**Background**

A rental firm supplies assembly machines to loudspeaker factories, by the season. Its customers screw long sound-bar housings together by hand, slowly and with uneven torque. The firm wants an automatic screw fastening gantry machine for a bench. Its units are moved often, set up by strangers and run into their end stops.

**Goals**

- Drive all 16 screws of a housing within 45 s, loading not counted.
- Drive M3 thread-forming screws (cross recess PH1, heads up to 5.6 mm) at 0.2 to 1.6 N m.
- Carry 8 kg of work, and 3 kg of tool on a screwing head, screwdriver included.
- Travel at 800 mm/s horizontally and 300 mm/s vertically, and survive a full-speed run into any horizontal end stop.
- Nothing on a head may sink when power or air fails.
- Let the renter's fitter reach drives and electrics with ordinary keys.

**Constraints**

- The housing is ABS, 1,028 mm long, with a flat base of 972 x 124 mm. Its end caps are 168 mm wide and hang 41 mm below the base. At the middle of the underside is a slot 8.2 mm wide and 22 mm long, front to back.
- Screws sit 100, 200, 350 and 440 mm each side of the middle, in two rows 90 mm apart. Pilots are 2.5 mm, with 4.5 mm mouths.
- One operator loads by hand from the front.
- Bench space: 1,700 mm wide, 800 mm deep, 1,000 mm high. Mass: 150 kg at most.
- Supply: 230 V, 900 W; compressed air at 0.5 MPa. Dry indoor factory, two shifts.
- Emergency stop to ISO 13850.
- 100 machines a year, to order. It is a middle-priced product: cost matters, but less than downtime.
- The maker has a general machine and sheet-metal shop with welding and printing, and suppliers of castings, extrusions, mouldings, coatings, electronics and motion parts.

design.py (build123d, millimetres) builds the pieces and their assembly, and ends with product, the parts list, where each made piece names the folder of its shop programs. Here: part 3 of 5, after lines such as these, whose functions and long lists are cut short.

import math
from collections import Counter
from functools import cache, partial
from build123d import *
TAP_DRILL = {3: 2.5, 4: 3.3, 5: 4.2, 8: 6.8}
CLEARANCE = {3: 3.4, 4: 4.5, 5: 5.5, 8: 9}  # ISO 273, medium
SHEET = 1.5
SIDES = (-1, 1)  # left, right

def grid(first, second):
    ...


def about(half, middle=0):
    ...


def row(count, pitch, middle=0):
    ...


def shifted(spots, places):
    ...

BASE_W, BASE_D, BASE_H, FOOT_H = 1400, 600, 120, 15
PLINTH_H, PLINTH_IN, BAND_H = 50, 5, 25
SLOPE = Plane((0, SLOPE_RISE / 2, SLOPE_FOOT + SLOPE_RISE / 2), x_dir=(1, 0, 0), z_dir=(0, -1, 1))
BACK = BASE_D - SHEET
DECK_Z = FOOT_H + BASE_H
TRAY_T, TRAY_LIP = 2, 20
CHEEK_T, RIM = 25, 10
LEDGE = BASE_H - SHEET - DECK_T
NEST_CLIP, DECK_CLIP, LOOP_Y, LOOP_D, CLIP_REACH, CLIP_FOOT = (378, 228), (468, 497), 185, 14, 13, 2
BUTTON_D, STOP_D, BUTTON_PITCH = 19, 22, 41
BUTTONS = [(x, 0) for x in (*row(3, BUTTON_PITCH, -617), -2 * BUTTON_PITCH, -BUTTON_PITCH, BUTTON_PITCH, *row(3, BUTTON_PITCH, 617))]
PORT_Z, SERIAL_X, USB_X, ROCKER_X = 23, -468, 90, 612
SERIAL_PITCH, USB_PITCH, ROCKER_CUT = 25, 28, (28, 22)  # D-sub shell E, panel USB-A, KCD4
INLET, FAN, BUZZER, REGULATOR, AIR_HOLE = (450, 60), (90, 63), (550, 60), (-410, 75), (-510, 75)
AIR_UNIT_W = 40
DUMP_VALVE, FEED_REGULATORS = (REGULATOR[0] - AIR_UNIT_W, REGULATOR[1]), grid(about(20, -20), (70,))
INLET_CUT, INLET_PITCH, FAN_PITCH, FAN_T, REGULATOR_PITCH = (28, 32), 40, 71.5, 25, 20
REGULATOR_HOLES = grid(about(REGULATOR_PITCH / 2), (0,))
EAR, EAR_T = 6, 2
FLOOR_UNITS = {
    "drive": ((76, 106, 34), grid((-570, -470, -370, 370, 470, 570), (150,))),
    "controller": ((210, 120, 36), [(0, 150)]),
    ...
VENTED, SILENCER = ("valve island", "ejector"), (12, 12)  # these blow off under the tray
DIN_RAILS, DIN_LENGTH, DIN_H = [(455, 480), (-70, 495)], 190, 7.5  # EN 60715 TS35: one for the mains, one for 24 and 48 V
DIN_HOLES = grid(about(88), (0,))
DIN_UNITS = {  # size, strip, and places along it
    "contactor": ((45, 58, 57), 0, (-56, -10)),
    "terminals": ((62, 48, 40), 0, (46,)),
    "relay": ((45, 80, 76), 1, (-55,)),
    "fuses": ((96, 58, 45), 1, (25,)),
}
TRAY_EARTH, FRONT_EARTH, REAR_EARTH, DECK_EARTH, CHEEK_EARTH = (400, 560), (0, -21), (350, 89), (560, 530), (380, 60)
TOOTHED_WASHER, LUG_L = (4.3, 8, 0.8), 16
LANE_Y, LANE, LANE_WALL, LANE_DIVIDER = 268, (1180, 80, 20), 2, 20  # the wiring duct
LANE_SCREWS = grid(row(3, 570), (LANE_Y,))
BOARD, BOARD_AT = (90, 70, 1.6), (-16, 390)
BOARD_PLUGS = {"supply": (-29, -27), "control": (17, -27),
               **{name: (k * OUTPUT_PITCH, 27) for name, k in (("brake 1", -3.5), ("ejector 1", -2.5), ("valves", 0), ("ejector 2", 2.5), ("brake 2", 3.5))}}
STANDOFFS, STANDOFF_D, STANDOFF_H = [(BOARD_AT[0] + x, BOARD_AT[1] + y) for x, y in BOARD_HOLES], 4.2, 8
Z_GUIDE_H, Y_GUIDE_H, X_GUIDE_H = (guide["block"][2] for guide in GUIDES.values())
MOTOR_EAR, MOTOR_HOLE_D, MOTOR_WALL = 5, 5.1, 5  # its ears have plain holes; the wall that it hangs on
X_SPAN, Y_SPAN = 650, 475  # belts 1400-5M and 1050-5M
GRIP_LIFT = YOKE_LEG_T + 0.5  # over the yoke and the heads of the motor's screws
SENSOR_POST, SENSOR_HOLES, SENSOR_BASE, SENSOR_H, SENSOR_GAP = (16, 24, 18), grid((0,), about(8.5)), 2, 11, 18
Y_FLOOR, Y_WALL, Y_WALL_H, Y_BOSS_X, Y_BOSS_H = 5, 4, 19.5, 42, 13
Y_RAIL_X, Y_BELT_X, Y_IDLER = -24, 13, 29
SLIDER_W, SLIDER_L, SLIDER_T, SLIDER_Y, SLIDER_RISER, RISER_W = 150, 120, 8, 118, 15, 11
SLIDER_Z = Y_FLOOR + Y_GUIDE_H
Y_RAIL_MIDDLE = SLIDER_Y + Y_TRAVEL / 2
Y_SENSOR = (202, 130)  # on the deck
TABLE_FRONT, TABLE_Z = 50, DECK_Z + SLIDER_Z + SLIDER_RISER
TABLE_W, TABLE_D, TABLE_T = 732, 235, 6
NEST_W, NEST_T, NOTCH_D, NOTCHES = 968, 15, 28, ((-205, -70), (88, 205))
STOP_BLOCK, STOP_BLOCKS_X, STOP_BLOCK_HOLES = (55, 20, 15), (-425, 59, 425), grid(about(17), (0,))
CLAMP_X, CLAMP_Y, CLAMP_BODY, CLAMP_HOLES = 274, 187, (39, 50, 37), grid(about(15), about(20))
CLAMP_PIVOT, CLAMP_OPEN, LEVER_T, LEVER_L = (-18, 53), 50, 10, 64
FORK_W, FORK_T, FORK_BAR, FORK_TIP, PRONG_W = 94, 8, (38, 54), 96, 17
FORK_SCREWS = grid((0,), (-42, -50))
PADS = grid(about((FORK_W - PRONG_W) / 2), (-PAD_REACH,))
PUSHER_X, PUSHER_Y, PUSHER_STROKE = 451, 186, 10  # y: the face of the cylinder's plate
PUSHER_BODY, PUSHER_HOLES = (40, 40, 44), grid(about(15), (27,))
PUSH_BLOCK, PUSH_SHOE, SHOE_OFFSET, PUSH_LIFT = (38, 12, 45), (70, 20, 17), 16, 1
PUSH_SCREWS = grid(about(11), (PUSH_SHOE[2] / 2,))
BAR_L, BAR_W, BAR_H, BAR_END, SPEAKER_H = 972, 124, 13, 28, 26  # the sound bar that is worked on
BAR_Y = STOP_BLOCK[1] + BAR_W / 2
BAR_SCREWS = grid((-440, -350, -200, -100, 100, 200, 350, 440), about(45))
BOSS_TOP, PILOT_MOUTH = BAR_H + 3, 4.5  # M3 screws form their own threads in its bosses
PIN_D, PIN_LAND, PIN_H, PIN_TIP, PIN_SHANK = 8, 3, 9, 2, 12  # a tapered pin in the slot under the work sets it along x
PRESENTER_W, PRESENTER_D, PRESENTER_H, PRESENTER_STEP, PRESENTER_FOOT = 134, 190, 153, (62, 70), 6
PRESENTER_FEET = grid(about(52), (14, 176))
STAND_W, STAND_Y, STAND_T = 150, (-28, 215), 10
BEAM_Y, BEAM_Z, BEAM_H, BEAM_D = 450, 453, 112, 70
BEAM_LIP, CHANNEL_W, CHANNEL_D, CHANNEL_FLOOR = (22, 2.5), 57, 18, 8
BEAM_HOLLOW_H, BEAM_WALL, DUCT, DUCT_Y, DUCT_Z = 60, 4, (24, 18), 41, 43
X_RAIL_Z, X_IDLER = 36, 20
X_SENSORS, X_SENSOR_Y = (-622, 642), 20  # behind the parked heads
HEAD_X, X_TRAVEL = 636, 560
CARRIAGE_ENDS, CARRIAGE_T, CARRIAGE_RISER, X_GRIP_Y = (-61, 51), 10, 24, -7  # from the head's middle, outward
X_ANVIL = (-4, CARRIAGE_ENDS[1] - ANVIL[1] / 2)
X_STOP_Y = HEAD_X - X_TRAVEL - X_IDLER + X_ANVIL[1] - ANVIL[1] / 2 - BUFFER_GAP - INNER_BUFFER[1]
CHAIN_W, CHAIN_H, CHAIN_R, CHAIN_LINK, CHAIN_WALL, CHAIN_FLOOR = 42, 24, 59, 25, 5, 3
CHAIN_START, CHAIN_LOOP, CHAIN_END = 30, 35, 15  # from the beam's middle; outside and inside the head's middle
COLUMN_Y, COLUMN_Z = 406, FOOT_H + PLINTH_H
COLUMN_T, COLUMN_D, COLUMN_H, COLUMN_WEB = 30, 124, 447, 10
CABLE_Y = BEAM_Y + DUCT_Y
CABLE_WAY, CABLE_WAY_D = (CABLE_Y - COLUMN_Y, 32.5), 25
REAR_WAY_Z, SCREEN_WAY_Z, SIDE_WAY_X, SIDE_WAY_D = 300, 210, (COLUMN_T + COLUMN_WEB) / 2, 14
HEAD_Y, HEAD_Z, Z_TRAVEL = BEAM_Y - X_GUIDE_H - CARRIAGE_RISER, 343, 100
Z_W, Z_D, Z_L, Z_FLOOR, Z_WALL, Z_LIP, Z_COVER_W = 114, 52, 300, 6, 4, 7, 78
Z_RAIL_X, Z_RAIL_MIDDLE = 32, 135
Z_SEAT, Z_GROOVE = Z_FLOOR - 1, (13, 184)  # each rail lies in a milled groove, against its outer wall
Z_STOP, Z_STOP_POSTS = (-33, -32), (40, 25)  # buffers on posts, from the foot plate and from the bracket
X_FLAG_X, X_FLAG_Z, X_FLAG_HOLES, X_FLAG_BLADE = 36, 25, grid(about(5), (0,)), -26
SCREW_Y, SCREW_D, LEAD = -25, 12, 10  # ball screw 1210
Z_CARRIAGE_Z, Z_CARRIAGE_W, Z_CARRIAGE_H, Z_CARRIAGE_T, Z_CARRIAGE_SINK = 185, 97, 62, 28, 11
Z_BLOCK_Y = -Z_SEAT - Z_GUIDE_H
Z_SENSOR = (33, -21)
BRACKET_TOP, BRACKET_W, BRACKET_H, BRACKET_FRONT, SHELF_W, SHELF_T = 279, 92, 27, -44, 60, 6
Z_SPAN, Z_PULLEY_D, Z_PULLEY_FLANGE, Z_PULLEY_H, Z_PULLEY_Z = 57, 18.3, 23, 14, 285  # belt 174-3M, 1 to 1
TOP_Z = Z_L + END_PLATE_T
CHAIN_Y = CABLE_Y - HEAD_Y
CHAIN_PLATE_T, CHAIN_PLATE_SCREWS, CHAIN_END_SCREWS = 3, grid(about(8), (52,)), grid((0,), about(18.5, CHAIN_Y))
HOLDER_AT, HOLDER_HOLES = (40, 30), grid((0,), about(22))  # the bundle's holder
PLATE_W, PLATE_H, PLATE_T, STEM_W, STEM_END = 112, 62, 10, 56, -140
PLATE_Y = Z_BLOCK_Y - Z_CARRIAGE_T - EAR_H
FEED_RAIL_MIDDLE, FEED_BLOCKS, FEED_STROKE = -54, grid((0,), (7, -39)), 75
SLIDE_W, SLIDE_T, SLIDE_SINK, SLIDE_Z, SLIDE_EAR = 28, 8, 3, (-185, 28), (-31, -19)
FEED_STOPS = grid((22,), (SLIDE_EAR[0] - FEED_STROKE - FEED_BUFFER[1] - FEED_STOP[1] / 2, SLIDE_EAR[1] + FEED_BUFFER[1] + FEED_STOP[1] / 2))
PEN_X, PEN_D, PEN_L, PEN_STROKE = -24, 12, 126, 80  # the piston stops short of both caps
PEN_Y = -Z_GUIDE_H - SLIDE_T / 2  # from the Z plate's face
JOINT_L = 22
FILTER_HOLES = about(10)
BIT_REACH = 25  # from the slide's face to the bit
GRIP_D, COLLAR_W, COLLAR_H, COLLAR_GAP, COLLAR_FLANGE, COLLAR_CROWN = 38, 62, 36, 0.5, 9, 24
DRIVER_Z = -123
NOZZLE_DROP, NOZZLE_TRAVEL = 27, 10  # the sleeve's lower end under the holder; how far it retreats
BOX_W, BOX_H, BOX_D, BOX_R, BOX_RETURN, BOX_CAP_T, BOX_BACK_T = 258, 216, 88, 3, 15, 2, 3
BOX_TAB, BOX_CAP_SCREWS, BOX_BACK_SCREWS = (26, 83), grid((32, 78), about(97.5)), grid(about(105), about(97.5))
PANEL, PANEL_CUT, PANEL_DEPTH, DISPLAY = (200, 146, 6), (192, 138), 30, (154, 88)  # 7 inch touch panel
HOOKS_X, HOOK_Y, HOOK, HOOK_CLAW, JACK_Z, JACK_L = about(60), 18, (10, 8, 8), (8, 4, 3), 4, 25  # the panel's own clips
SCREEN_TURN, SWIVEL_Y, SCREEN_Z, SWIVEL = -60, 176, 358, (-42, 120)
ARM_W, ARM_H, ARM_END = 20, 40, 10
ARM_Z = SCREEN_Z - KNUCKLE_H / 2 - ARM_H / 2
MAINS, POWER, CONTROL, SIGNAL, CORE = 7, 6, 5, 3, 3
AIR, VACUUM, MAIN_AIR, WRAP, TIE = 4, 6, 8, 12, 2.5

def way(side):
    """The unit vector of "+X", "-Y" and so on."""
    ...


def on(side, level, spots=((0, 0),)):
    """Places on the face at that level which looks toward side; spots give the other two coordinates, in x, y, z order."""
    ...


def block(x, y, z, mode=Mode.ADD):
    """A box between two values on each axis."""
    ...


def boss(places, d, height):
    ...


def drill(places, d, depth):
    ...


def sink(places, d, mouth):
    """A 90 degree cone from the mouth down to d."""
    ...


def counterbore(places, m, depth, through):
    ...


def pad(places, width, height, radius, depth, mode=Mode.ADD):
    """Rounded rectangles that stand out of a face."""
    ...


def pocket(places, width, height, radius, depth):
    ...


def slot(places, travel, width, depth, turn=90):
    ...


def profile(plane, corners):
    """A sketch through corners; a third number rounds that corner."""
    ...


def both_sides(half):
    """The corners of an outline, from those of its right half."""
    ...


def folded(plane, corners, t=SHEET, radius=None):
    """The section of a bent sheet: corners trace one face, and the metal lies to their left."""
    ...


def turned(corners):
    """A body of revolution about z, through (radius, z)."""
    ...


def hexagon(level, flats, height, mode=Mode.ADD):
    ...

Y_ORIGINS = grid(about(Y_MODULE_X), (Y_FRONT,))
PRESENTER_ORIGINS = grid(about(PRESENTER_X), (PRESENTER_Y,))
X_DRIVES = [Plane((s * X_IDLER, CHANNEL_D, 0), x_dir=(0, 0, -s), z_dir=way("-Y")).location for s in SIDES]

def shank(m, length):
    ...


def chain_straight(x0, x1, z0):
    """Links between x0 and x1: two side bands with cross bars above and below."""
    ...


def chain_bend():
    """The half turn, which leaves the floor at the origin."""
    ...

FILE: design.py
def make_chain_loop():
    """The part that goes with the head, as one piece"""
    with BuildPart() as chain:
        chain_bend()
        split(bisect_by=Plane.XY.offset(CHAIN_H + 0.2), keep=Keep.TOP)
        chain_straight(-CHAIN_LOOP - CHAIN_END, 0, 2 * CHAIN_R)
        drill(on("+Z", 2 * CHAIN_R + CHAIN_H, shifted(CHAIN_END_SCREWS, [(-CHAIN_LOOP, -CHAIN_Y)])), 3, 8)
    return chain.part


COUPLING = (40, 32, 30)


def make_head_coupling():
    """The keyed plug where the chain's lines pass into the wrapped bundle."""
    with BuildPart() as coupling:
        pad(on("+Z", 0), *COUPLING[:2], 9, COUPLING[2])
        fillet(coupling.edges().group_by(Axis.Z)[-1], 8)
        pad(on("+Z", 0), 14, 54, 5, 3)
        drill(on("-Z", 0, HOLDER_HOLES), CLEARANCE[3], 3)
    return coupling.part


# ================================================================ Screwdriver and its air
DRIVER_NOSE, DRIVER_L, DRIVER_PLUG, BIT_D, BIT_L, BIT_SOCKET, BIT_GROOVE = 50, 248, 16, 5, 126, 20, 10


def make_driver_shell():
    """Heights are from the chuck's mouth."""
    r, seam = GRIP_D / 2, 0.5
    outline = [(20.5, DRIVER_NOSE, 2), (20.5, 62, 3), (r, 65), (r, 150, 200), (23, 192, 120), (23, 238, 5), (14, 241, 2), (12, DRIVER_L, 2)]
    with BuildPart() as shell:
        turned([(0, DRIVER_NOSE), *outline, (0, DRIVER_L)])
        block(about(2 * r), about(seam / 2), (DRIVER_NOSE, DRIVER_L), Mode.SUBTRACT)  # the seam between its halves
        turned([(0, DRIVER_NOSE), *((corner[0] - seam, *corner[1:]) for corner in outline), (0, DRIVER_L)])
        with Locations((0, 0, DRIVER_NOSE + 6.5)), PolarLocations(21, 12, 15):  # ribbed neck
            Box(2.4, 2.5, 7, mode=Mode.SUBTRACT)
        block(about(2.5), (-19, -10), (238, DRIVER_L + 4))  # hanger lug
        pad(on("+Y", 21, [(0, 218)]), 8, 14, 2, 3.5)  # reversing switch
    return shell.part


def make_driver_nose():
    """The clutch housing with its fluted torque ring."""
    with BuildPart() as nose:
        turned([(0, 5), (12, 5), (17, 9), (17, 27), (13.5, 29), (13.5, 41), (18, 46), (18, DRIVER_NOSE), (0, DRIVER_NOSE)])
        with Locations((0, 0, 18)), PolarLocations(18, 12):
            Cylinder(2, 24, mode=Mode.SUBTRACT)
        drill(on("-Z", 5), 12.06, 35.1)
        drill(on("-Z", 34.9), 18.2, 5.2)
    return nose.part


def make_driver_chuck():
    with BuildPart() as chuck:
        turned([(0, 0), (6, 0, 1), (6, 35), (9, 35), (9, 40), (0, 40)])
        drill(on("-Z", 0), BIT_D, BIT_SOCKET)
        block((0.5, BIT_D), about(BIT_D / 2), (BIT_SOCKET - 6, BIT_SOCKET))  # drives the half-moon shank
        with Locations((-BIT_D / 2 - 0.6, 0, BIT_SOCKET - BIT_GROOVE)):
            Sphere(1)  # the sprung ball of the catch
    return chuck.part


def make_driver_trigger():
    with BuildPart() as trigger:
        extrude(profile(Plane.YZ, [(-23, 206), (-27, 206, 2), (-29, 170, 60), (-27, 130, 1.5), (-23.5, 130), (-23.5, 198), (-23, 198)]), 7, both=True)
    return trigger.part


def make_driver_plug():
    """Five pins, keyed, with a locking ring."""
    with BuildPart() as plug:
        turned([(0, 0), (9, 0), (9, 8, 1), (7.5, 9), (7, DRIVER_PLUG), (0, DRIVER_PLUG)])
        drill(on("-Z", 0), CONTROL, DRIVER_PLUG)
    return plug.part


def make_bit():
    with BuildPart() as bit:
        turned([(0, -BIT_L), (0.5, -BIT_L), (1.75, 2.5 - BIT_L), (1.75, -82), (BIT_D / 2, -78), (BIT_D / 2, 0), (0, 0)])
        with Locations((0, 0, -BIT_GROOVE)):
            Torus(BIT_D / 2 + 0.6, 1.05, mode=Mode.SUBTRACT)
        block((0.5, BIT_D), about(BIT_D / 2), (-6, 0), Mode.SUBTRACT)
        for s, v in grid(SIDES, SIDES):  # the cross
            block((s * 0.4, s * 2), (v * 0.4, v * 2), (-BIT_L, 4 - BIT_L), Mode.SUBTRACT)
    return bit.part


PEN_PORTS, PEN_ROD = (7, PEN_L - 6), PLATE_H / 2 - SLIDE_EAR[1] - JOINT_L + 8
PISTON_Z = 14 + (PEN_STROKE + FEED_STROKE) / 2
PISTON_MAGNET, REED_OFFSET = PISTON_Z + 4, 3  # the lower switch is set below the magnet, so that it opens when a screw stands proud
PEN_SWITCHES, REED_L = (PISTON_MAGNET - FEED_STROKE - REED_OFFSET, PISTON_MAGNET), 22  # down and up, behind the barrel


def make_pen_cylinder():
    """Heights are from the shoulder of its nose."""
    with BuildPart() as barrel:
        boss(on("+Z", 0), PEN_D - 1, PEN_L)
        boss(on("-Z", 0), 8, 8)
        pad(on("+Z", 0) + on("-Z", PEN_L), PEN_D, PEN_D, 3, 13)
        drill(on("-Z", -8), 4.06, 22)
        drill(on("-Z", 14), 10, PEN_STROKE + 8)
        drill(on("-X", -PEN_D / 2, grid((0,), PEN_PORTS)), 5, 3.6)
    return barrel.part


def make_pen_rod():
    with BuildPart() as rod:
        boss(on("+Z", -PEN_ROD), 4, PEN_ROD + PISTON_Z)
        boss(on("+Z", PISTON_Z), 9.94, 8)
    return rod.part


def make_band_switch():
    """A reed switch on a band round the pen cylinder; its stepped nose reaches over the end cap."""
    with BuildPart() as switch:
        boss(on("+Z", -3), PEN_D, 6)
        block(about(3), (4, 13), (-3, REED_L / 2))
        block(about(3), (PEN_D / 2, 13), (-REED_L / 2, -3))
        drill(on("+Z", REED_L / 2), PEN_D - 1, REED_L)
    return switch.part


def make_floating_joint():
    with BuildPart() as joint:
        turned([*shank(4, 8), (2, 0), (3, 0), (3, 7), (5, 7), (5, 16), (3, 16), (3, JOINT_L), (0, JOINT_L)])
        hexagon(0, 7, 4)
        hexagon(JOINT_L, 7, -5)
        drill(on("+Z", JOINT_L), 4, 10)
    return joint.part


FLOW_PORT = (8, 15)


def make_flow_control():
    """An elbow on an M5 stud along z; the tube leaves along +y."""
    with BuildPart() as valve:
        turned([*shank(5, 3), (2.5, 0), (4.5, 0), (4.5, 14), (1.5, 14), (1.5, 21), (3.5, 21), (3.5, 25), (0, 25)])
        boss(on("+Y", 0, [(0, FLOW_PORT[0])]), 8.5, FLOW_PORT[1])
    return valve.part


FITTING_L = 17


def make_vacuum_fitting():
    with BuildPart() as fitting:
        turned([*shank(5, 3), (2.5, 0), (4, 0), (4, 3), (5, 4), (5, FITTING_L, 1), (0, FITTING_L)])
        drill(on("+Z", FITTING_L), 2.5, FITTING_L + 3)
    return fitting.part


FILTER_AT, FILTER_L = (17, -15), 70


def make_vacuum_filter():
    """In line, with its bracket against x = 0."""
    end = FILTER_L / 2
    with BuildPart() as bowl:
        half = [(0, -end), (5, -end, 1), (5, -27), (11, -24), (11, -16), (8.5, -16)]
        turned(half + [(corner[0], -corner[1], *corner[2:]) for corner in reversed(half)])
    with BuildPart() as unit:
        with Locations(FILTER_AT):
            add(bowl.part)
        block((0, 3), (FILTER_AT[1] - 5, 5), about(15))
        block((0, FILTER_AT[0]), about(5, FILTER_AT[1]), about(8))
        drill(on("+X", 3, grid((0,), FILTER_HOLES)), CLEARANCE[3], 3)
    return unit.part


# ================================================================ Fixture cylinders, presenters and the work
# Ports on the rear faces, and a reed switch in each cylinder that reports "shut"
CLAMP_PORTS, PUSHER_PORTS, PORT_DEPTH = grid((0,), (9, 25)), grid((0,), (14, 30)), 3.6
REED_GROOVE, REED_H, CLAMP_REED, PUSHER_REED = (3, 2), 5, (10, 14), (7, 28)


def make_groove_switch():
    """Lies along y, on the floor of a cylinder's groove."""
    with BuildPart() as switch:
        block(about(REED_GROOVE[0] / 2), about(REED_L / 2), (0, REED_H))
    return switch.part


def make_clamp_cylinder():
    """A lever clamp cylinder; its head hides the piston's link."""
    width, depth, height = CLAMP_BODY
    with BuildPart() as body:
        pad(on("+Z", 0), width, depth, 3, height)
        for x in about(6):  # sensor grooves
            block(about(1.5, x), (-depth / 2, 2 - depth / 2), (0, height - 5), Mode.SUBTRACT)
        for x in about(CLAMP_REED[0]):
            block(about(REED_GROOVE[0] / 2, x), (depth / 2 - REED_GROOVE[1], depth / 2), (0, height - 5), Mode.SUBTRACT)
        drill(on("+Y", depth / 2, CLAMP_PORTS), 5, PORT_DEPTH)
        extrude(profile(Plane.YZ, [(-depth / 2, height), (14, height), (14, CLAMP_PIVOT[1] - 4, 4), (-8, CLAMP_PIVOT[1] + 7, 6), (-depth / 2, CLAMP_PIVOT[1] + 7, 6)]), 10.5, both=True)
        block(about(LEVER_T / 2 + 0.05), about(depth / 2), (height, 2 * height), Mode.SUBTRACT)
        drill(on("+X", width / 2, [CLAMP_PIVOT]), 6.06, width)
        drill(on("-Z", 0, CLAMP_HOLES), CLEARANCE[4], height)
        drill(on("+Z", height, CLAMP_HOLES), 7.4, 7)
    return body.part


def make_clamp_lever():
    with BuildPart() as lever:
        block(about(LEVER_T / 2), (-LEVER_L, 13), about(LEVER_T / 2))
        boss(on("+X", -10.5), 6, 21)
        drill(on("+Z", LEVER_T / 2, FORK_SCREWS), 4, LEVER_T)
    return lever.part


PUSHER_RODS, PUSHER_PLATE, PUSHER_GUIDE = grid((0,), (12, 32)), 7, 12
PUSHER_ROOM = PUSHER_STROKE + 5  # the shoe meets the work before the pistons bottom
PUSHER_BACK = PUSHER_PLATE + PUSHER_BODY[1]


def make_pusher_cylinder():
    width, depth, height = PUSHER_BODY
    with BuildPart() as body:
        pad(on("+Y", PUSHER_PLATE, [(0, height / 2)]), width, height, 2, depth)
        drill(on("-Y", PUSHER_PLATE, PUSHER_RODS), 8.06, PUSHER_GUIDE)
        drill(on("-Y", PUSHER_PLATE + PUSHER_GUIDE, PUSHER_RODS), 16, PUSHER_ROOM + 8)
        counterbore(on("+Z", height, PUSHER_HOLES), 4, 14, height)
        for x in about(PUSHER_REED[0]):
            block(about(REED_GROOVE[0] / 2, x), (PUSHER_PLATE, PUSHER_BACK), (height - REED_GROOVE[1], height), Mode.SUBTRACT)
        drill(on("+Y", PUSHER_BACK, PUSHER_PORTS), 5, PORT_DEPTH)
    return body.part


def make_pusher_rods():
    width, _, height = PUSHER_BODY
    piston = PUSHER_PLATE + PUSHER_GUIDE + PUSHER_ROOM
    with BuildPart() as rods:
        block(about(width / 2 - 1), (0, PUSHER_PLATE), (PUSH_LIFT, height - 1))
        boss(on("+Y", 0, PUSHER_RODS), 8, piston)
        boss(on("+Y", piston, PUSHER_RODS), 15.94, 8)
        drill(on("-Y", 0, shifted(PUSH_SCREWS, [(0, PUSH_LIFT)])), 4, PUSHER_PLATE)
    return rods.part


PICK_Y, METER = -6, (38, 128)
DISC_D, DISC_TOP, SHANK_WAY = 30, 4, 3.2  # a screw hangs by its head in the rail, and then in a notch of the disc
NOTCH_R = (DISC_D - SHANK_WAY) / 2
DISC_Y = PICK_Y + NOTCH_R


def make_presenter():
    """Hopper behind, separator deck in front; it stands on four feet."""
    edge, (step_y, step_z) = PRESENTER_W / 2, PRESENTER_STEP
    with BuildPart() as case:
        extrude(profile(Plane.YZ, [(0, PRESENTER_FOOT), (PRESENTER_D, PRESENTER_FOOT), (PRESENTER_D, PRESENTER_H, 3), (step_y, PRESENTER_H, 3),
                                   (step_y, step_z), (0, step_z, 3)]), edge, both=True)
        pocket(on("+Z", PRESENTER_H, [(0, (step_y + PRESENTER_D) / 2)]), PRESENTER_W - 14, PRESENTER_D - step_y - 20, 3, 70)
        block(about(4), (step_y, PRESENTER_D), (step_z, PRESENTER_H - 40))  # the rail through the hopper
        pocket(on("+X", edge, grid(((step_y + PRESENTER_D) / 2,), row(7, 12, 105))), 100, 4, 1, 1.5)  # louvres
        block(about(16), (PICK_Y - 6, 0), (step_z - 28, step_z))  # separator nose
        with BuildSketch(*on("+Z", step_z, [(0, DISC_Y)])):  # the shanks' way
            Circle(NOTCH_R + 1.8)
            Circle(NOTCH_R - 1.8, mode=Mode.SUBTRACT)
        extrude(amount=-12, mode=Mode.SUBTRACT)
        block(about(SHANK_WAY / 2), (DISC_Y + NOTCH_R, step_y), (step_z - 12, step_z), Mode.SUBTRACT)
        pocket(on("-X", -edge, [((step_y + PRESENTER_D) / 2, 102)]), 104, 58, 3, 1.5)  # side door
        block((edge - 30, edge - 7), about(6, 146), (PRESENTER_H - 3, PRESENTER_H))  # catch and hinge of the hopper's lid
        block((edge - 32, edge - 12), (PRESENTER_D - 10, PRESENTER_D - 4), (PRESENTER_H, PRESENTER_H + 3))
        drill(on("-Y", PICK_Y - 6, grid(about(10), (step_z - 5,))), 4, 1)
        slot(on("-Y", PICK_Y - 6, grid(about(7), (step_z - 20,))), 7, 3.5, 1)
        boss(on("-Y", 0, grid((-30, -3, 24), (27,))), 12, 3)  # knobs
        block(about(36), (-4, 30), (0.5, PRESENTER_FOOT + 4))  # spill drawer
        boss(on("+Z", 0, PRESENTER_FEET), 16, PRESENTER_FOOT)
        drill(on("-Z", 0, PRESENTER_FEET), 4, 10)
    return case.part


def make_presenter_separator():
    """The disc's guide and sensors, and the rail under its hold-down strip; on the presenter's deck."""
    rail = (DISC_Y, PRESENTER_STEP[0])
    with BuildPart() as separator:
        pad(on("+Z", 0, [(0, 26)]), 56, 44, 3, 2)
        for s in SIDES:
            block(about(4, s * 21), (6, 16), (0, 9))
        block(about(5), rail, (0, DISC_TOP))
        block(about(5), (34, rail[1]), (0, 12))
        block((-8, 16), (rail[1] - 10, rail[1]), (12, 26))
        drill(on("-Z", 0, [(0, DISC_Y)]), DISC_D + 0.4, DISC_TOP)
        block(about(SHANK_WAY / 2), rail, (0, DISC_TOP), Mode.SUBTRACT)
        block(about(SHANK_WAY), rail, (DISC_TOP, DISC_TOP + 3), Mode.SUBTRACT)
    return separator.part


def make_presenter_disc():
    """It takes a screw from the rail behind, and offers it in front."""
    with BuildPart() as disc:
        turned([(0, 0), (11, 0), (11, 2), (DISC_D / 2, 2), (DISC_D / 2, DISC_TOP), (0, DISC_TOP)])
        with BuildSketch(), PolarLocations(DISC_D / 2, 4):
            SlotCenterToCenter(SHANK_WAY, SHANK_WAY)
        extrude(amount=DISC_TOP, mode=Mode.SUBTRACT)
    return disc.part


def make_presenter_counter():
    with BuildPart() as counter:
        pad(on("-Y", 0), 46, 34, 2, 3)
        pocket(on("-Y", -3, [(0, 5)]), 36, 16, 1, 1)
        boss(on("-Y", -3, grid(row(3, 12), (-10,))), 5, 1)
    return counter.part


def make_sound_bar():
    """The open loudspeaker housing that is being screwed together."""
    with BuildPart() as bar:
        block(about(BAR_L / 2), about(BAR_W / 2), (0, BAR_H))
        pocket(on("+Z", BAR_H, grid(row(12, 80), (0,))), 77, BAR_W - 12, 4, BAR_H - 3)
        pad(on("+Z", 0, grid(about(CLAMP_X), (12,))), 98, 92, 16, SPEAKER_H - 8)
        boss(on("+Z", 0, [(s * CLAMP_X + x, CLAMP_Y + CLAMP_PIVOT[0] + y - BAR_Y) for s in SIDES for x, y in PADS]), 16, SPEAKER_H)
        with Locations(*on("+Z", SPEAKER_H - 8, grid(about(CLAMP_X), (6,)))):
            Cone(38, 22, 11, align=(Align.CENTER, Align.CENTER, Align.MIN))
        pad(on("+Z", 0, [(8, 8)]), 120, 70, 4, 26)
        pad(on("+Z", 0, [(36, 0)]), 30, 44, 3, 42)
        boss(on("+Z", 0, BAR_SCREWS), 9, BOSS_TOP)
        drill(on("+Z", BOSS_TOP, BAR_SCREWS), TAP_DRILL[3], 12)
        sink(on("+Z", BOSS_TOP, BAR_SCREWS), TAP_DRILL[3], PILOT_MOUTH)
        slot(on("-Z", 0, [(0, -PUSHER_STROKE / 2)]), PUSHER_STROKE + 4, PIN_D + 0.2, PIN_H + 1)  # for its wall bracket
        cap = both_sides([(57, -41, 8), (84, -11, 8), (84, 25, 8), (57, 52, 8), (20, 58, 20)])
        hollow = both_sides([(50, 16, 2), (68, 22, 3), (50, 43, 6)])
        for s in SIDES:
            face = Plane.YZ.offset(s * BAR_L / 2)
            extrude(profile(face, cap), BAR_END, dir=(s, 0, 0))
            extrude(profile(face, hollow), BAR_END - 6, dir=(s, 0, 0), mode=Mode.SUBTRACT)
    return bar.part


# ================================================================ Electrics and valves
BUTTON_L, STOP_L = 30, 44


def make_button():
    """Panel face at z = 0, as for all that sit in a panel."""
    with BuildPart() as button:
        turned([(0, -BUTTON_L), (8, -BUTTON_L), (8, -14), (BUTTON_D / 2, -14), (BUTTON_D / 2, 0), (11, 0), (11, 0.8), (9.5, 2), (8, 2), (8, 1), (7.4, 1), (7.4, 2.4, 0.6), (0, 2.4)])
    return button.part


def make_stop_switch():
    with BuildPart() as switch:
        turned([(0, -STOP_L), (10, -STOP_L), (10, -14), (STOP_D / 2, -14), (STOP_D / 2, 0), (26, 0), (26, 1.5), (15, 1.5), (14, 12), (0, 12)])
    return switch.part


def make_stop_mushroom():
    with BuildPart() as knob:
        turned([(0, 12), (9, 12), (9, 17), (16, 17), (16, 26, 3), (6, 28, 10), (0, 28)])
    return knob.part


def make_round_socket(d, height):
    """A flanged body on a thread: the presenters' sockets and the buzzer."""
    with BuildPart() as socket:
        turned([(0, -16), (d / 2, -16), (d / 2, 0), (d / 2 + 2.5, 0), (d / 2 + 2.5, 2), (d / 2 + 1, 2), (d / 2 + 1, height, 2), (0, height)])
    return socket.part


def make_rocker_frame():
    width, height = ROCKER_CUT
    with BuildPart() as frame:
        pad(on("+Z", 0), width + 3, height + 3, 1, 2)
        pad(on("-Z", 0), width - 0.2, height - 0.2, 1, 24)
        block(about(width / 2 + 0.4), about(4), (-TRAY_T - 2, -TRAY_T))  # catches
    return frame.part


def make_rocker():
    with BuildPart() as rocker:
        extrude(profile(Plane.XZ, [(-12, 2), (12, 2), (12, 7), (0, 4), (-12, 3.5)]), 9, both=True)
    return rocker.part


def make_data_socket(pitch, width, height, proud):
    """Its flange lies behind the plinth's wall, at z = 0."""
    with BuildPart() as socket:
        pad(on("-Z", 0), pitch + 7, 12.5, 2, 5)
        pad(on("-Z", 0), width + 2, 11, 2, 18)
        pad(on("+Z", 0), width, height, 1.8, TRAY_T + proud)
        pocket(on("+Z", TRAY_T + proud), width - 1.6, height - 1.6, 1, 5)
        drill(on("+Z", 0, grid(about(pitch / 2), (0,))), 3, 5)
    return socket.part

def make_mains_inlet():
    with BuildPart() as inlet:
        pad(on("+Z", 0), INLET_PITCH + 9, INLET_CUT[1] + 4, 5, 3)
        pad(on("-Z", 0), INLET_CUT[0] - 0.6, INLET_CUT[1] - 0.6, 2, 24)
        pocket(on("+Z", 3, [(0, 5)]), 24, 16, 3, 17)
        drill(on("+Z", 3, grid(about(INLET_PITCH / 2), (0,))), CLEARANCE[3], 3)
    return inlet.part


def make_fan():
    with BuildPart() as fan:
        pad(on("+Z", 0), 80, 80, 4, FAN_T)
        drill(on("-Z", 0), 76, FAN_T)
        boss(on("+Z", 1), 32, 23)
        with Locations((0, 0, 12)), PolarLocations(26, 7):
            Box(25, 20, 1.2, rotation=(50, 0, 0))
        drill(on("-Z", 0, grid(about(FAN_PITCH / 2), about(FAN_PITCH / 2))), 4.3, FAN_T)
    return fan.part


AIR_PORT_Y = 26


def make_regulator():
    """Filter bowl below, knob above, gauge in front; its back lies on y = 0."""
    with BuildPart() as regulator:
        pad(on("+Y", 0), AIR_UNIT_W, 28, 3, 40)
        boss(on("-Z", -14, [(0, 21)]), 30, 52)
        boss(on("+Z", 14, [(0, 21)]), 26, 20)
        boss(on("+Y", 40), 26, 12)
        boss(on("+X", 20, [(AIR_PORT_Y, 0)]), 14, 22)  # push-in coupling for the works' 8 mm tube
        drill(on("+X", 42, [(AIR_PORT_Y, 0)]), MAIN_AIR, 18)
        drill(on("-Y", 0, REGULATOR_HOLES), 4, 9)
    return regulator.part


def make_dump_valve():
    """Flanged to the regulator's outlet: solenoid above, silencer below."""
    with BuildPart() as valve:
        pad(on("+Y", 0), AIR_UNIT_W, 28, 3, 40)
        pad(on("+Z", 14, [(0, 22)]), 22, 30, 2, 28)
        boss(on("-Z", -14, [(0, 21)]), 16, 30)
        drill(on("-Y", 0, REGULATOR_HOLES), 4, 9)
    return valve.part


FEED_REGULATOR_L = 34


def make_feed_regulator():
    """Sets a screwdriver's thrust. Its body lies behind the cover, at z = 0."""
    with BuildPart() as regulator:
        turned([(0, 0), (STOP_D / 2, 0), (STOP_D / 2, 8), (10, 8), (10, 26, 2), (0, 26)])
        pad(on("-Z", 0), 30, 30, 3, FEED_REGULATOR_L)
    return regulator.part


TERMINAL_STEP = 12


def make_floor_unit(kind):
    (width, depth, height), _ = FLOOR_UNITS[kind]
    with BuildPart() as unit:
        pad(on("+Z", 0), width, depth, 2, height)
        block(about(width / 2), (-depth / 2, TERMINAL_STEP - depth / 2), (height - TERMINAL_STEP, height), Mode.SUBTRACT)
        with Locations(*((x, TERMINAL_STEP / 2, height) for x in row(max(width // 22, 1), 20))):
            Box(2, depth - 2 * TERMINAL_STEP, 8, mode=Mode.SUBTRACT)
        pad(on("+Z", 0), 16, depth + 4 * EAR, 3, EAR_T)
        drill(on("-Z", 0, grid((0,), about(depth / 2 + EAR))), CLEARANCE[4], EAR_T)
        if kind in VENTED:
            boss(on("-Z", 0), *SILENCER)
    return unit.part


def make_wiring_duct():
    """A divider keeps a lane along its rear wall for the mains."""
    length, width, height = LANE
    with BuildPart() as duct:
        block(about(length / 2), about(width / 2), (0, height))
        block(about(length / 2), about(width / 2 - LANE_WALL), (LANE_WALL, height), Mode.SUBTRACT)
        with Locations(*((x, 0, height) for x in row(39, 30))):
            Box(8, width, height, mode=Mode.SUBTRACT)
        block(about(length / 2), about(LANE_WALL / 2, LANE_DIVIDER), (0, height))
        slot(on("-Z", 0, shifted(LANE_SCREWS, [(0, -LANE_Y)])), 8, CLEARANCE[4], LANE_WALL, turn=0)
    return duct.part


def make_din_rail():
    with BuildPart() as rail:
        extrude(folded(Plane.YZ, [(-17.5, DIN_H - 1), (-13.5, DIN_H - 1), (-13.5, 0), (13.5, 0), (13.5, DIN_H - 1), (17.5, DIN_H - 1)], 1, 0.5), DIN_LENGTH / 2, both=True)
        drill(on("-Z", 0, DIN_HOLES), CLEARANCE[4], 1)
    return rail.part


DIN_SHOULDER = 36


def make_din_unit(kind):
    """Its foot clips round the rail's lips; terminals on both shoulders."""
    width, depth, height = DIN_UNITS[kind][0]
    with BuildPart() as unit:
        extrude(profile(Plane.YZ, both_sides([(17.5, 0), (17.5, -1), (16.8, -1), (16.8, -1.6), (18, -4), (depth / 2, -4), (depth / 2, DIN_SHOULDER),
                                              (depth / 2 - 14, DIN_SHOULDER), (depth / 2 - 14, height, 2)])), width / 2, both=True)
    return unit.part


def make_earth_lug():
    with BuildPart() as lug:
        boss(on("+Z", 0), 9, EAR_T)
        block(about(2.5), (-LUG_L, 0), (0, EAR_T))
        drill(on("-Z", 0), CLEARANCE[4], EAR_T)
    return lug.part


HOOKS = [Rot(0, turn, 0) * Pos(x, HOOK_Y, (PANEL_CUT[1] - 1) / 2) for turn in (0, 180) for x in HOOKS_X]


def make_touch_panel():
    with BuildPart() as panel:
        pad(on("-Y", 0), *PANEL[:2], 4, PANEL[2])
        pad(on("+Y", 0), PANEL_CUT[0] - 1, PANEL_CUT[1] - 1, 2, PANEL_DEPTH)
        pocket(on("-Y", -PANEL[2]), *DISPLAY, 1, 2)
        pocket(HOOKS, *HOOK_CLAW[:2], 0.5, HOOK_CLAW[2])
    return panel.part


def make_panel_clip():
    """Its claw hooks into the panel's case; its screw jacks against the inside of the box's face."""
    with BuildPart() as clip:
        pad(on("+Z", 0), *HOOK[:2], 1, HOOK[2])
        pad(on("-Z", 0), *HOOK_CLAW[:2], 0.5, HOOK_CLAW[2])
        drill(on("+Y", HOOK[1] / 2, [(0, JACK_Z)]), 4, HOOK[1])
    return clip.part


def make_display():
    with BuildPart() as glass:
        pad(on("-Y", 2 - PANEL[2]), *DISPLAY, 1, 1.5)
    return glass.part


# ================================================================ Where the groups stand; each list but that of the DIN rails runs from left to right
def within(*frames):
    """Every place of each list, inside every place of the list before it."""
    places = [Location()]
    for frame in frames:
        places = [outer * inner for outer in places for inner in (frame if isinstance(frame, list) else [frame])]
    return places


def paired(frames, places):
    return [frame * place for frame, place in zip(frames, places)]


def spot(place, *offset):
    return tuple((place * Pos(*offset or (0, 0, 0))).position)


def heading(place, side):
    return tuple((place * Pos(*way(side))).position - place.position)


HALF_TURN = Rot(0, 0, 180)
OUTWARD = [HALF_TURN, Location()]  # turns +x away from the machine's middle
BASE = Pos(0, 0, FOOT_H)
FLOOR = BASE * Pos(0, 0, TRAY_T)
CONSOLE = BASE * SLOPE.location
DINS = within(FLOOR, on("+Z", 0, DIN_RAILS))
COLUMNS = [Pos(s * BASE_W / 2, COLUMN_Y, COLUMN_Z) for s in SIDES]
SIDE_WAYS = (paired(COLUMNS, on("+Y", COLUMN_D, grid(about(SIDE_WAY_X), (REAR_WAY_Z,))))
             + within(COLUMNS[1], on("-Y", 0, [(SIDE_WAY_X, SCREEN_WAY_Z)])))
BEAM = Pos(0, BEAM_Y, BEAM_Z)
Y_MODULES = on("+Z", DECK_Z, Y_ORIGINS)
SLIDERS = within(Y_MODULES, Pos(0, SLIDER_Y, SLIDER_Z))
BELT_DRIVES = within(BEAM, X_DRIVES) + within(Y_MODULES, Pos(Y_BELT_X, Y_IDLER, Y_FLOOR))  # X1, X2, Y1, Y2
PULLEYS = paired(BELT_DRIVES, [Pos(0, span) for span in (X_SPAN, X_SPAN, Y_SPAN, Y_SPAN)])
MOTORS = within(PULLEYS, Pos(0, 0, -MOTOR_WALL) * Rot(0, 0, -90))
GRIPS = paired(BELT_DRIVES, [Pos(0, y, GRIP_LIFT) for y in 2 * [HEAD_X + X_GRIP_Y - X_IDLER] + 2 * [SLIDER_Y - Y_IDLER]])
CARRIAGES = within(BELT_DRIVES[:2], Pos(0, HEAD_X - X_IDLER, CHANNEL_D + X_GUIDE_H))
X_STOPS = within(BELT_DRIVES[:2], Pos(X_ANVIL[0], X_STOP_Y))
X_RAILS = within(BEAM, on("-Y", 0, grid((0,), about(X_RAIL_Z))), Rot(0, 0, 90))
Y_RAILS = within(Y_MODULES, Pos(Y_RAIL_X, Y_RAIL_MIDDLE, Y_FLOOR))
CHAINS = paired(on("+Z", BEAM_Z + BEAM_H / 2, grid(about(HEAD_X + CHAIN_LOOP), (CABLE_Y,))), OUTWARD)
HEADS = on("+Z", HEAD_Z, grid(about(HEAD_X), (HEAD_Y,)))
X_FLAGS = within(HEADS, Pos(X_FLAG_X, 0, X_FLAG_Z))
Z_RAILS = within(HEADS, on("-Y", -Z_SEAT, grid(about(Z_RAIL_X), (Z_RAIL_MIDDLE,))))
Z_STOPS = on("+Z", 0, [Z_STOP]) + on("-Z", BRACKET_TOP - BRACKET_H, [Z_STOP])
SCREWS = within(HEADS, Pos(0, SCREW_Y))
Z_MOTORS = within(SCREWS, Pos(0, Z_SPAN, BRACKET_TOP - SHELF_T))
Z_CARRIAGES = within(HEADS, Pos(0, Z_BLOCK_Y, Z_CARRIAGE_Z))
BALL_NUTS = within(SCREWS, Pos(0, 0, Z_CARRIAGE_Z + Z_CARRIAGE_H / 2))
HOODS = within(HEADS, Pos(0, 0, Z_L - 0.5))
COUPLINGS = paired(HEADS, [Pos(-s * HOLDER_AT[0], HOLDER_AT[1], TOP_Z) for s in SIDES])
PLATES = within(HEADS, Pos(0, PLATE_Y, Z_CARRIAGE_Z))
PLATE_FACES = within(PLATES, Pos(0, -PLATE_T))
FEED_RAILS = within(PLATE_FACES, on("-Y", 0, [(0, FEED_RAIL_MIDDLE)]))
FEED_ENDS = within(PLATE_FACES, paired(on("-Y", 0, FEED_STOPS), OUTWARD[::-1]))
PENS = within(PLATE_FACES, Pos(PEN_X, PEN_Y, PLATE_H / 2))
FILTERS = paired(PLATES, [Pos(s * PLATE_W / 2, -PLATE_T / 2) * Rot(0, 90 - 90 * s, 0) for s in SIDES])
SLIDES = within(PLATE_FACES, Pos(0, -Z_GUIDE_H))
SPINDLES = within(SLIDES, Pos(0, -SLIDE_T - BIT_REACH))
COLLARS = within(SPINDLES, Pos(0, 0, FEED_BLOCKS[1][1]))
DRIVERS = within(SPINDLES, Pos(0, 0, DRIVER_Z))
HOLDERS = within(SPINDLES, Pos(0, 0, SLIDE_Z[0]))
NOZZLES = paired(within(HOLDERS, Pos(0, 0, -NOZZLE_DROP)), OUTWARD)
SENSOR_POSTS = (  # X1, X2, Y1, Y2, Z1, Z2
    within(BEAM, on("-Z", -BEAM_H / 2, grid(X_SENSORS, (X_SENSOR_Y,))), Rot(0, 0, 90))
    + on("+Z", DECK_Z, grid(about(Y_SENSOR[0]), Y_SENSOR[1:]))
    + within(HEADS, on("-Z", BRACKET_TOP - BRACKET_H, [Z_SENSOR]), Rot(0, 0, 90))
)
SENSORS = within(SENSOR_POSTS, Pos(0, 0, SENSOR_POST[2]))
Y_FLAGS = paired(on("-Z", TABLE_Z, grid(about(Y_SENSOR[0]), Y_SENSOR[1:])), OUTWARD[::-1])
Z_FLAGS = within(HEADS, Pos(*Z_SENSOR, Z_CARRIAGE_Z + Z_CARRIAGE_H / 2) * Rot(0, 0, -90))
TABLE = Pos(0, TABLE_FRONT, TABLE_Z)
NEST = TABLE * Pos(0, 0, TABLE_T + NEST_T)
FRONT_STOPS = within(NEST, on("+Z", 0, grid(STOP_BLOCKS_X, (STOP_BLOCK[1] / 2,))))
CLAMPS = within(NEST, on("+Z", 0, grid(about(CLAMP_X), (CLAMP_Y,))))
LEVERS = within(CLAMPS, Pos(0, *CLAMP_PIVOT) * Rot(-CLAMP_OPEN, 0, 0))
FORKS = within(LEVERS, Pos(0, 0, -LEVER_T / 2 - FORK_T))
PUSHERS = within(NEST, on("+Z", 0, grid(about(PUSHER_X), (PUSHER_Y,))))
SHOES = paired(PUSHERS, [Pos(0, -PUSH_BLOCK[1], PUSH_LIFT + PUSH_SHOE[2] / 2) * Rot(0, 90 + 90 * s, 0) for s in SIDES])
# Flow controls and reed switches of clamp 1, pusher 1, clamp 2, pusher 2; the tubes leave toward the nest's clips
TABLE_PORTS = [cylinders[k] * port * Rot(0, 0, turn * s) for k, s in enumerate(SIDES) for cylinders, ports, turn in (
    (CLAMPS, on("+Y", CLAMP_BODY[1] / 2, CLAMP_PORTS), -90), (PUSHERS, on("+Y", PUSHER_BACK, PUSHER_PORTS), 90)) for port in ports]
CLAMP_REEDS = paired(CLAMPS, on("+Y", CLAMP_BODY[1] / 2 - REED_GROOVE[1], grid(about(-CLAMP_REED[0]), CLAMP_REED[1:])))
PUSHER_REEDS = paired(PUSHERS, on("+Z", PUSHER_BODY[2] - REED_GROOVE[1], grid(about(-PUSHER_REED[0]), PUSHER_REED[1:])))
NEST_CLIPS = paired(within(TABLE, on("-Z", TABLE_T, grid(about(NEST_CLIP[0] + CLIP_REACH), NEST_CLIP[1:]))), OUTWARD[::-1])
DECK_CLIPS = paired(on("+Z", DECK_Z, grid(about(DECK_CLIP[0] - CLIP_REACH), DECK_CLIP[1:])), OUTWARD)
STANDS = on("+Z", DECK_Z, PRESENTER_ORIGINS)
PRESENTERS = within(STANDS, Pos(0, 0, STAND_T))
ARM = Pos(BASE_W / 2 + COLUMN_T + ARM_W / 2, SWIVEL_Y, ARM_Z)
KNUCKLE = ARM * Pos(0, 0, SCREEN_Z - ARM_Z) * Rot(0, 0, SCREEN_TURN)
SCREEN = KNUCKLE * Pos(-SWIVEL[0], -SWIVEL[1])
SCREEN_ENDS = within(SCREEN, [Rot(0, 180, 0), Location()])
SCREEN_NUTS = within(SCREEN, on("-Y", BOX_D - SHEET, BOX_BACK_SCREWS)) + within(SCREEN_ENDS, on("-X", BOX_W / 2 - SHEET, BOX_CAP_SCREWS))
EARTH_STUDS = within(BASE, on("+Z", TRAY_T, [TRAY_EARTH]) + on("-Y", BACK, [REAR_EARTH])) + within(CONSOLE, on("-Z", -SHEET, [FRONT_EARTH]), Rot(0, 0, 90))
EARTH_SCREWS = within(BASE, on("+X", CHEEK_T - BASE_W / 2, [CHEEK_EARTH]) + on("-X", BASE_W / 2 - CHEEK_T, [CHEEK_EARTH]) + on("-Z", LEDGE, [DECK_EARTH]))
EARTHS = EARTH_STUDS + EARTH_SCREWS  # tray, rear cover, front panel, left cheek, right cheek, deck


def units(kind):
    """Those in front of the wiring duct are turned round, so that all terminals face it."""
    return [FLOOR * Pos(x, y) * OUTWARD[y > LANE_Y] for x, y in FLOOR_UNITS[kind][1]]


def din_units(kind):
    _, strip, places = DIN_UNITS[kind]
    return [DINS[strip] * Pos(x, 0, DIN_H) for x in places]


def flanks(depth, spots):
    """Places on both columns, that far out from their inner faces."""
    return [column * place for column, s in zip(COLUMNS, SIDES) for place in on("+X" if s > 0 else "-X", s * depth, spots)]


def rear(spots, level=BASE_D):
    return within(BASE, on("+Y", level, spots))


def inside_rear(spots):
    return within(BASE, on("-Y", BACK, spots))


def plinth(x, level=PLINTH_IN):
    return BASE * on("-Y", level, [(x, PORT_Z)])[0]


# ================================================================ Cables and hoses
RUBBER, HOSE, LIVE, NEUTRAL, EARTH = "black rubber", "light grey plastic", "brown plastic", "blue plastic", "green plastic"
# Hoses end on the faces of ejectors, regulators and valve island, without push-in ports; the two clamps are teed to one valve, and the two pushers to another
BEND, OVER_UNITS = 3.6, 70  # in diameters; the height at which a lead clears the units
# What climbs each column: diameter, place across, and row from the inside
RISERS = {"z motor": (POWER, -6.3, 0), "driver": (CONTROL, 0, 0), "vacuum": (VACUUM, 6.3, 0),
          "feed switches": (SIGNAL, -9.3, 1), "lift": (AIR, -5.6, 1), "lower": (AIR, -1.2, 1), "brake": (SIGNAL, 2.7, 1), "z home": (SIGNAL, 6, 1),
          "screen": (CONTROL, -6, 2), "x motor": (POWER, 0, 2), "x home": (SIGNAL, 5.5, 2)}
ROW_PITCH = 5.6
# The wrapped bundles: (place, direction) from the head's connector to the tie, where the hoses leave them
BUNDLES = [
    [((-576, 432, 667), (1, 0, 0)), ((-520, 425, 634), (1, -0.1, 0)), ((-468, 410, 735), (0, -0.2, 1)), ((-590, 370, 885), (-1, -0.4, 0)), ((-680, 312, 825), (-0.1, -0.3, -1))],
    [((576, 432, 667), (-1, 0, 0)), ((538, 420, 720), (0, -0.2, 1)), ((612, 402, 792), (1, -0.2, 0.1)), ((686, 352, 788), (0, -1, -0.1)), ((650, 300, 764), (-0.5, -0.4, -1))],
]


def held(body, *points):
    return [(body, point) for point in points]


def bent(d, stations):
    """Straight runs with rounded corners. A station is a point of the frame, or (body, point)."""
    bodies, points = zip(*((station[0], Vector(station[1])) if len(station) == 2 else ("frame", Vector(station)) for station in stations))
    runs = [b - a for a, b in zip(points, points[1:])]
    wanted = [0, *(BEND * d * math.tan(math.radians(a.get_angle(b)) / 2) for a, b in zip(runs, runs[1:])), 0]
    room = [min(1, (run.length - 0.1) / (a + b or 1)) for run, a, b in zip(runs, wanted, wanted[1:])]
    through = [(bodies[0], points[0], runs[0])]
    for k in range(1, len(runs)):
        if (reach := wanted[k] * min(room[k - 1:k + 1])) > 0.05:
            through += [(bodies[k], points[k] + run.normalized() * reach * s, run) for s, run in zip(SIDES, runs[k - 1:k + 1])]
    return through + [(bodies[-1], points[-1], runs[-1])]


def cable(d, through, finish=RUBBER):
    return {"d": d, "finish": finish, "through": [[body, tuple(point), tuple(Vector(along).normalized())] for body, point, along in through]}


class Harness:
    """Lays leads from end to end by way of the wiring duct. An end is a list of stations from its terminal toward the duct."""

    def __init__(self):
        self.cables, self.free = [], {}
        lanes = {  # by the largest diameter that they take: places across the duct, and heights
            SIGNAL: (row(17, 3.2, -9.5), row(2, 3.2, 7.6)),
            POWER: (row(9, 6, -9.5), row(3, 6, 20)),
            MAINS: (row(2, 8, LANE_DIVIDER + 9.5), row(2, 8, 11)),
        }
        self.tracks = {d: {(LANE_Y + y, spot(FLOOR)[2] + z): [] for z, y in grid(heights, across)} for d, (across, heights) in lanes.items()}

    def lay(self, d, stations, finish=RUBBER):
        self.cables.append(cable(d, bent(d, stations), finish))

    def join(self, d, first, second, finish=RUBBER):
        """Either end may also be a unit on the floor: (kind, number)."""
        first = self.terminal(*first) if isinstance(first, tuple) else first
        second = self.terminal(*second, first[-1][0]) if isinstance(second, tuple) else second
        (x0, _, z0), (x1, _, z1) = first[-1], second[-1]
        low, high = sorted((x0, x1))
        tracks = self.tracks[min(size for size in self.tracks if size >= d)]
        y, z = next(track for track, spans in tracks.items() if all(b < low or high < a for a, b in spans))
        tracks[y, z].append((low, high))
        ramp = math.copysign(70, x1 - x0)
        down = [(x0 + ramp, y, z), (x1 - ramp, y, z)] * (high - low > 180)
        self.lay(d, [*first, (x0, y, z0), *down, (x1, y, z1), *reversed(second)], finish)

    def terminal(self, kind, k=0, other=0):
        """The unit's free terminal that is nearest to the other end, yet leaves room for two bends."""
        (width, depth, height), _ = FLOOR_UNITS[kind]
        free = self.free.setdefault((kind, k), [spot(units(kind)[k], x, TERMINAL_STEP - depth / 2, height - TERMINAL_STEP / 2) for x in row(width // 5, 5)])
        free.sort(key=lambda point: abs(abs(point[0] - other) - 100))
        return raised(free.pop(0))


def raised(point):
    """An end behind a row of units rises over them."""
    x, y, z = point
    toward = math.copysign(1, LANE_Y - y)
    return [point] + [(x, y + 18 * toward, z), (x, y + 52 * toward, OVER_UNITS)] * (abs(y - LANE_Y) > 200)


def upright(point, level):
    return [point, (*point[:2], level)]


def in_duct(x, y, z):
    return x, CABLE_Y + y, z


def climb(s, line):
    """From the foot of a column, through the cheek, into the base."""
    _, y, rank = RISERS[line]
    z = COLUMN_Z + CABLE_WAY[1] + 5 - rank * ROW_PITCH
    return [in_duct(s * (BASE_W / 2 + COLUMN_WEB + 5 + rank * ROW_PITCH), y, z), in_duct(s * (BASE_W / 2 - 2 * CHEEK_T - y), y, z)]


def half_turn(radius):
    """(forward, sideways) of eight corners round half a circle."""
    angles = [math.radians(turn) for turn in row(8, -22.5)]
    return [(r * math.cos(a), r * math.sin(a)) for a in angles for r in [radius / math.cos(math.pi / 16)]]


def from_head(k, line, *stations):
    """From a terminal on the head through the drag chain, the beam's duct and the column. Stations are (inward, y, z) on the head."""
    s, (_, y, rank) = SIDES[k], RISERS[line]
    duct, middle = BEAM_Z + DUCT_Z - 5.4 + rank * ROW_PITCH, BEAM_Z + (BEAM_H + CHAIN_H) / 2 + CHAIN_R
    radius, foot = CHAIN_R - 5.8 + rank * ROW_PITCH, climb(s, line)
    loop = [in_duct(s * (HEAD_X + CHAIN_LOOP + u), y, middle + v) for u, v in half_turn(radius)]
    *fixed, leaves = stations
    on_head = [spot(HEADS[k], -s * u, v, w) for u, v, w in fixed] + [in_duct(s * (HEAD_X - leaves), y, middle + radius)]
    turn = s * (3 + rank * ROW_PITCH)
    return [*held(f"head {k + 1}", *on_head, *loop), in_duct(turn, y, middle - radius), in_duct(turn, y, duct), in_duct(foot[0][0], y, duct + 1), *foot]


def din(kind, x, side=-1, k=0):
    """A terminal on the front or rear shoulder of a unit on a DIN strip."""
    return upright(spot(din_units(kind)[k], x, side * (DIN_UNITS[kind][0][1] / 2 - 7), DIN_SHOULDER), 90)


contactor, strip, relay, fuse = (partial(din, kind) for kind in DIN_UNITS)
FUSES = row(12, 8)  # four for 24 V, the two feeds, six for 48 V


def wire_supply(harness):
    """Beyond the first DIN strip the mains runs only in sheathed cables."""
    inlet, lug = rear([INLET])[0], upright(spot(EARTHS[0], 0, 4 - LUG_L, EAR_T), FOOT_H + INLET[1])
    motor_supply, driver_supplies = ("motor supply", 0), [("driver supply", k) for k in range(2)]
    x, y, z = spot(inlet, 0, 8, -24)
    switch = raised(spot(plinth(ROCKER_X), 8, 0, -24))
    harness.lay(MAINS, [(x, y, z), (x, y - 28, z), (switch[0][0], y - 28, z), *switch[::-1]])
    harness.join(MAINS, raised(spot(plinth(ROCKER_X), -8, 0, -24)), strip(24))
    harness.join(MAINS, strip(-24), ("logic supply", 0))
    for x, finish in ((-4, LIVE), (4, NEUTRAL)):  # through both contactors, one after the other
        harness.lay(CORE, strip(-18 + x, 1) + contactor(12 - x, 1, 1)[::-1], finish)
        harness.lay(CORE, contactor(12 - x, k=1) + contactor(12 - x)[::-1], finish)
    for x, unit in zip(row(3, 8, 10), [motor_supply, *driver_supplies]):
        harness.join(MAINS, upright(contactor(x, 1)[0], 98), unit)
    harness.lay(CORE, [spot(inlet, 0, 0, -24), (INLET[0], *lug[1][1:]), *lug[::-1]], EARTH)
    harness.lay(CORE, upright(spot(EARTHS[0], 0, 8 - LUG_L, EAR_T), 90) + strip(20, 1)[::-1], EARTH)
    walls = [[spot(earth, 0, 4 - LUG_L, EAR_T + rise) for rise in (0, 20)] for earth in EARTHS[1:]]
    for x, end in zip(row(8, 4), [*walls, motor_supply, *driver_supplies]):
        harness.join(CORE, strip(x), end, EARTH)

    harness.join(POWER, upright(contactor(-12, 1, 1)[0], 98), motor_supply)
    harness.lay(POWER, upright(contactor(-12, k=1)[0], 84) + upright(contactor(-12)[0], 84)[::-1])
    harness.join(POWER, upright(contactor(-12, 1)[0], 98), fuse(FUSES[5]))
    harness.join(CONTROL, fuse(FUSES[4]), ("logic supply", 0))
    harness.lay(SIGNAL, fuse(FUSES[0]) + relay(12)[::-1])
    for x, d, end in zip(FUSES[1:], (SIGNAL, CONTROL, SIGNAL), (board_plug("supply"), ("controller", 0), [spot(inside_rear([FAN])[0], 36, 24, FAN_T)])):
        harness.join(d, fuse(x), end)

    harness.join(CONTROL, relay(-19), behind_console(0, STOP_L))
    harness.join(SIGNAL, relay(-14), ("controller", 0))
    for k in range(2):
        harness.join(AIR, relay(-10 + 4.5 * k), contactor(-20, k=k))


def board_plug(name):
    x, y = BOARD_PLUGS[name]
    return upright(spot(BASE, BOARD_AT[0] + x, BOARD_AT[1] + y, STANDOFF_H + BOARD[2]), OVER_UNITS - 12 * (y < 0))


def behind_console(x, length):
    return [spot(CONSOLE, x, 0, -length - straight) for straight in (0, 14)]


def wire_controller(harness):
    ends = [(CONTROL, board_plug("control")), *((SIGNAL, behind_console(x, BUTTON_L)) for x, _ in sorted(BUTTONS, key=lambda button: abs(button[0]))),
            *((AIR, raised(spot(plinth(x, PLINTH_IN + TRAY_T), 0, 0, -18))) for x in (USB_X, SERIAL_X)),
            (SIGNAL, [spot(rear([BUZZER])[0], 0, 0, -16)]), (SIGNAL, ("valve island", 0))]
    for d, end in ends:
        harness.join(d, end, ("controller", 0))
    harness.join(CONTROL, board_plug("valves"), ("valve island", 0))
    air_x, air_y, air_z = AIR_HOLE[0], BASE_D + AIR_PORT_Y, FOOT_H + AIR_HOLE[1]
    island, depth = units("valve island")[0], FLOOR_UNITS["valve island"][0][1] / 2
    solenoid, lead_z = (DUMP_VALVE[0] - 11, air_y, air_z + 22), air_z + (MAIN_AIR + SIGNAL) / 2 + 0.2
    harness.join(SIGNAL, [solenoid, (air_x + 30, *solenoid[1:]), (air_x, air_y, lead_z), (air_x, BACK - 20, lead_z)], relay(-1))
    harness.lay(MAIN_AIR, [(DUMP_VALVE[0] - AIR_UNIT_W / 2, air_y, air_z), (air_x, air_y, air_z), (air_x, BACK - 20, air_z), spot(island, -55, depth + 16, 44), spot(island, -55, depth, 44)], HOSE)
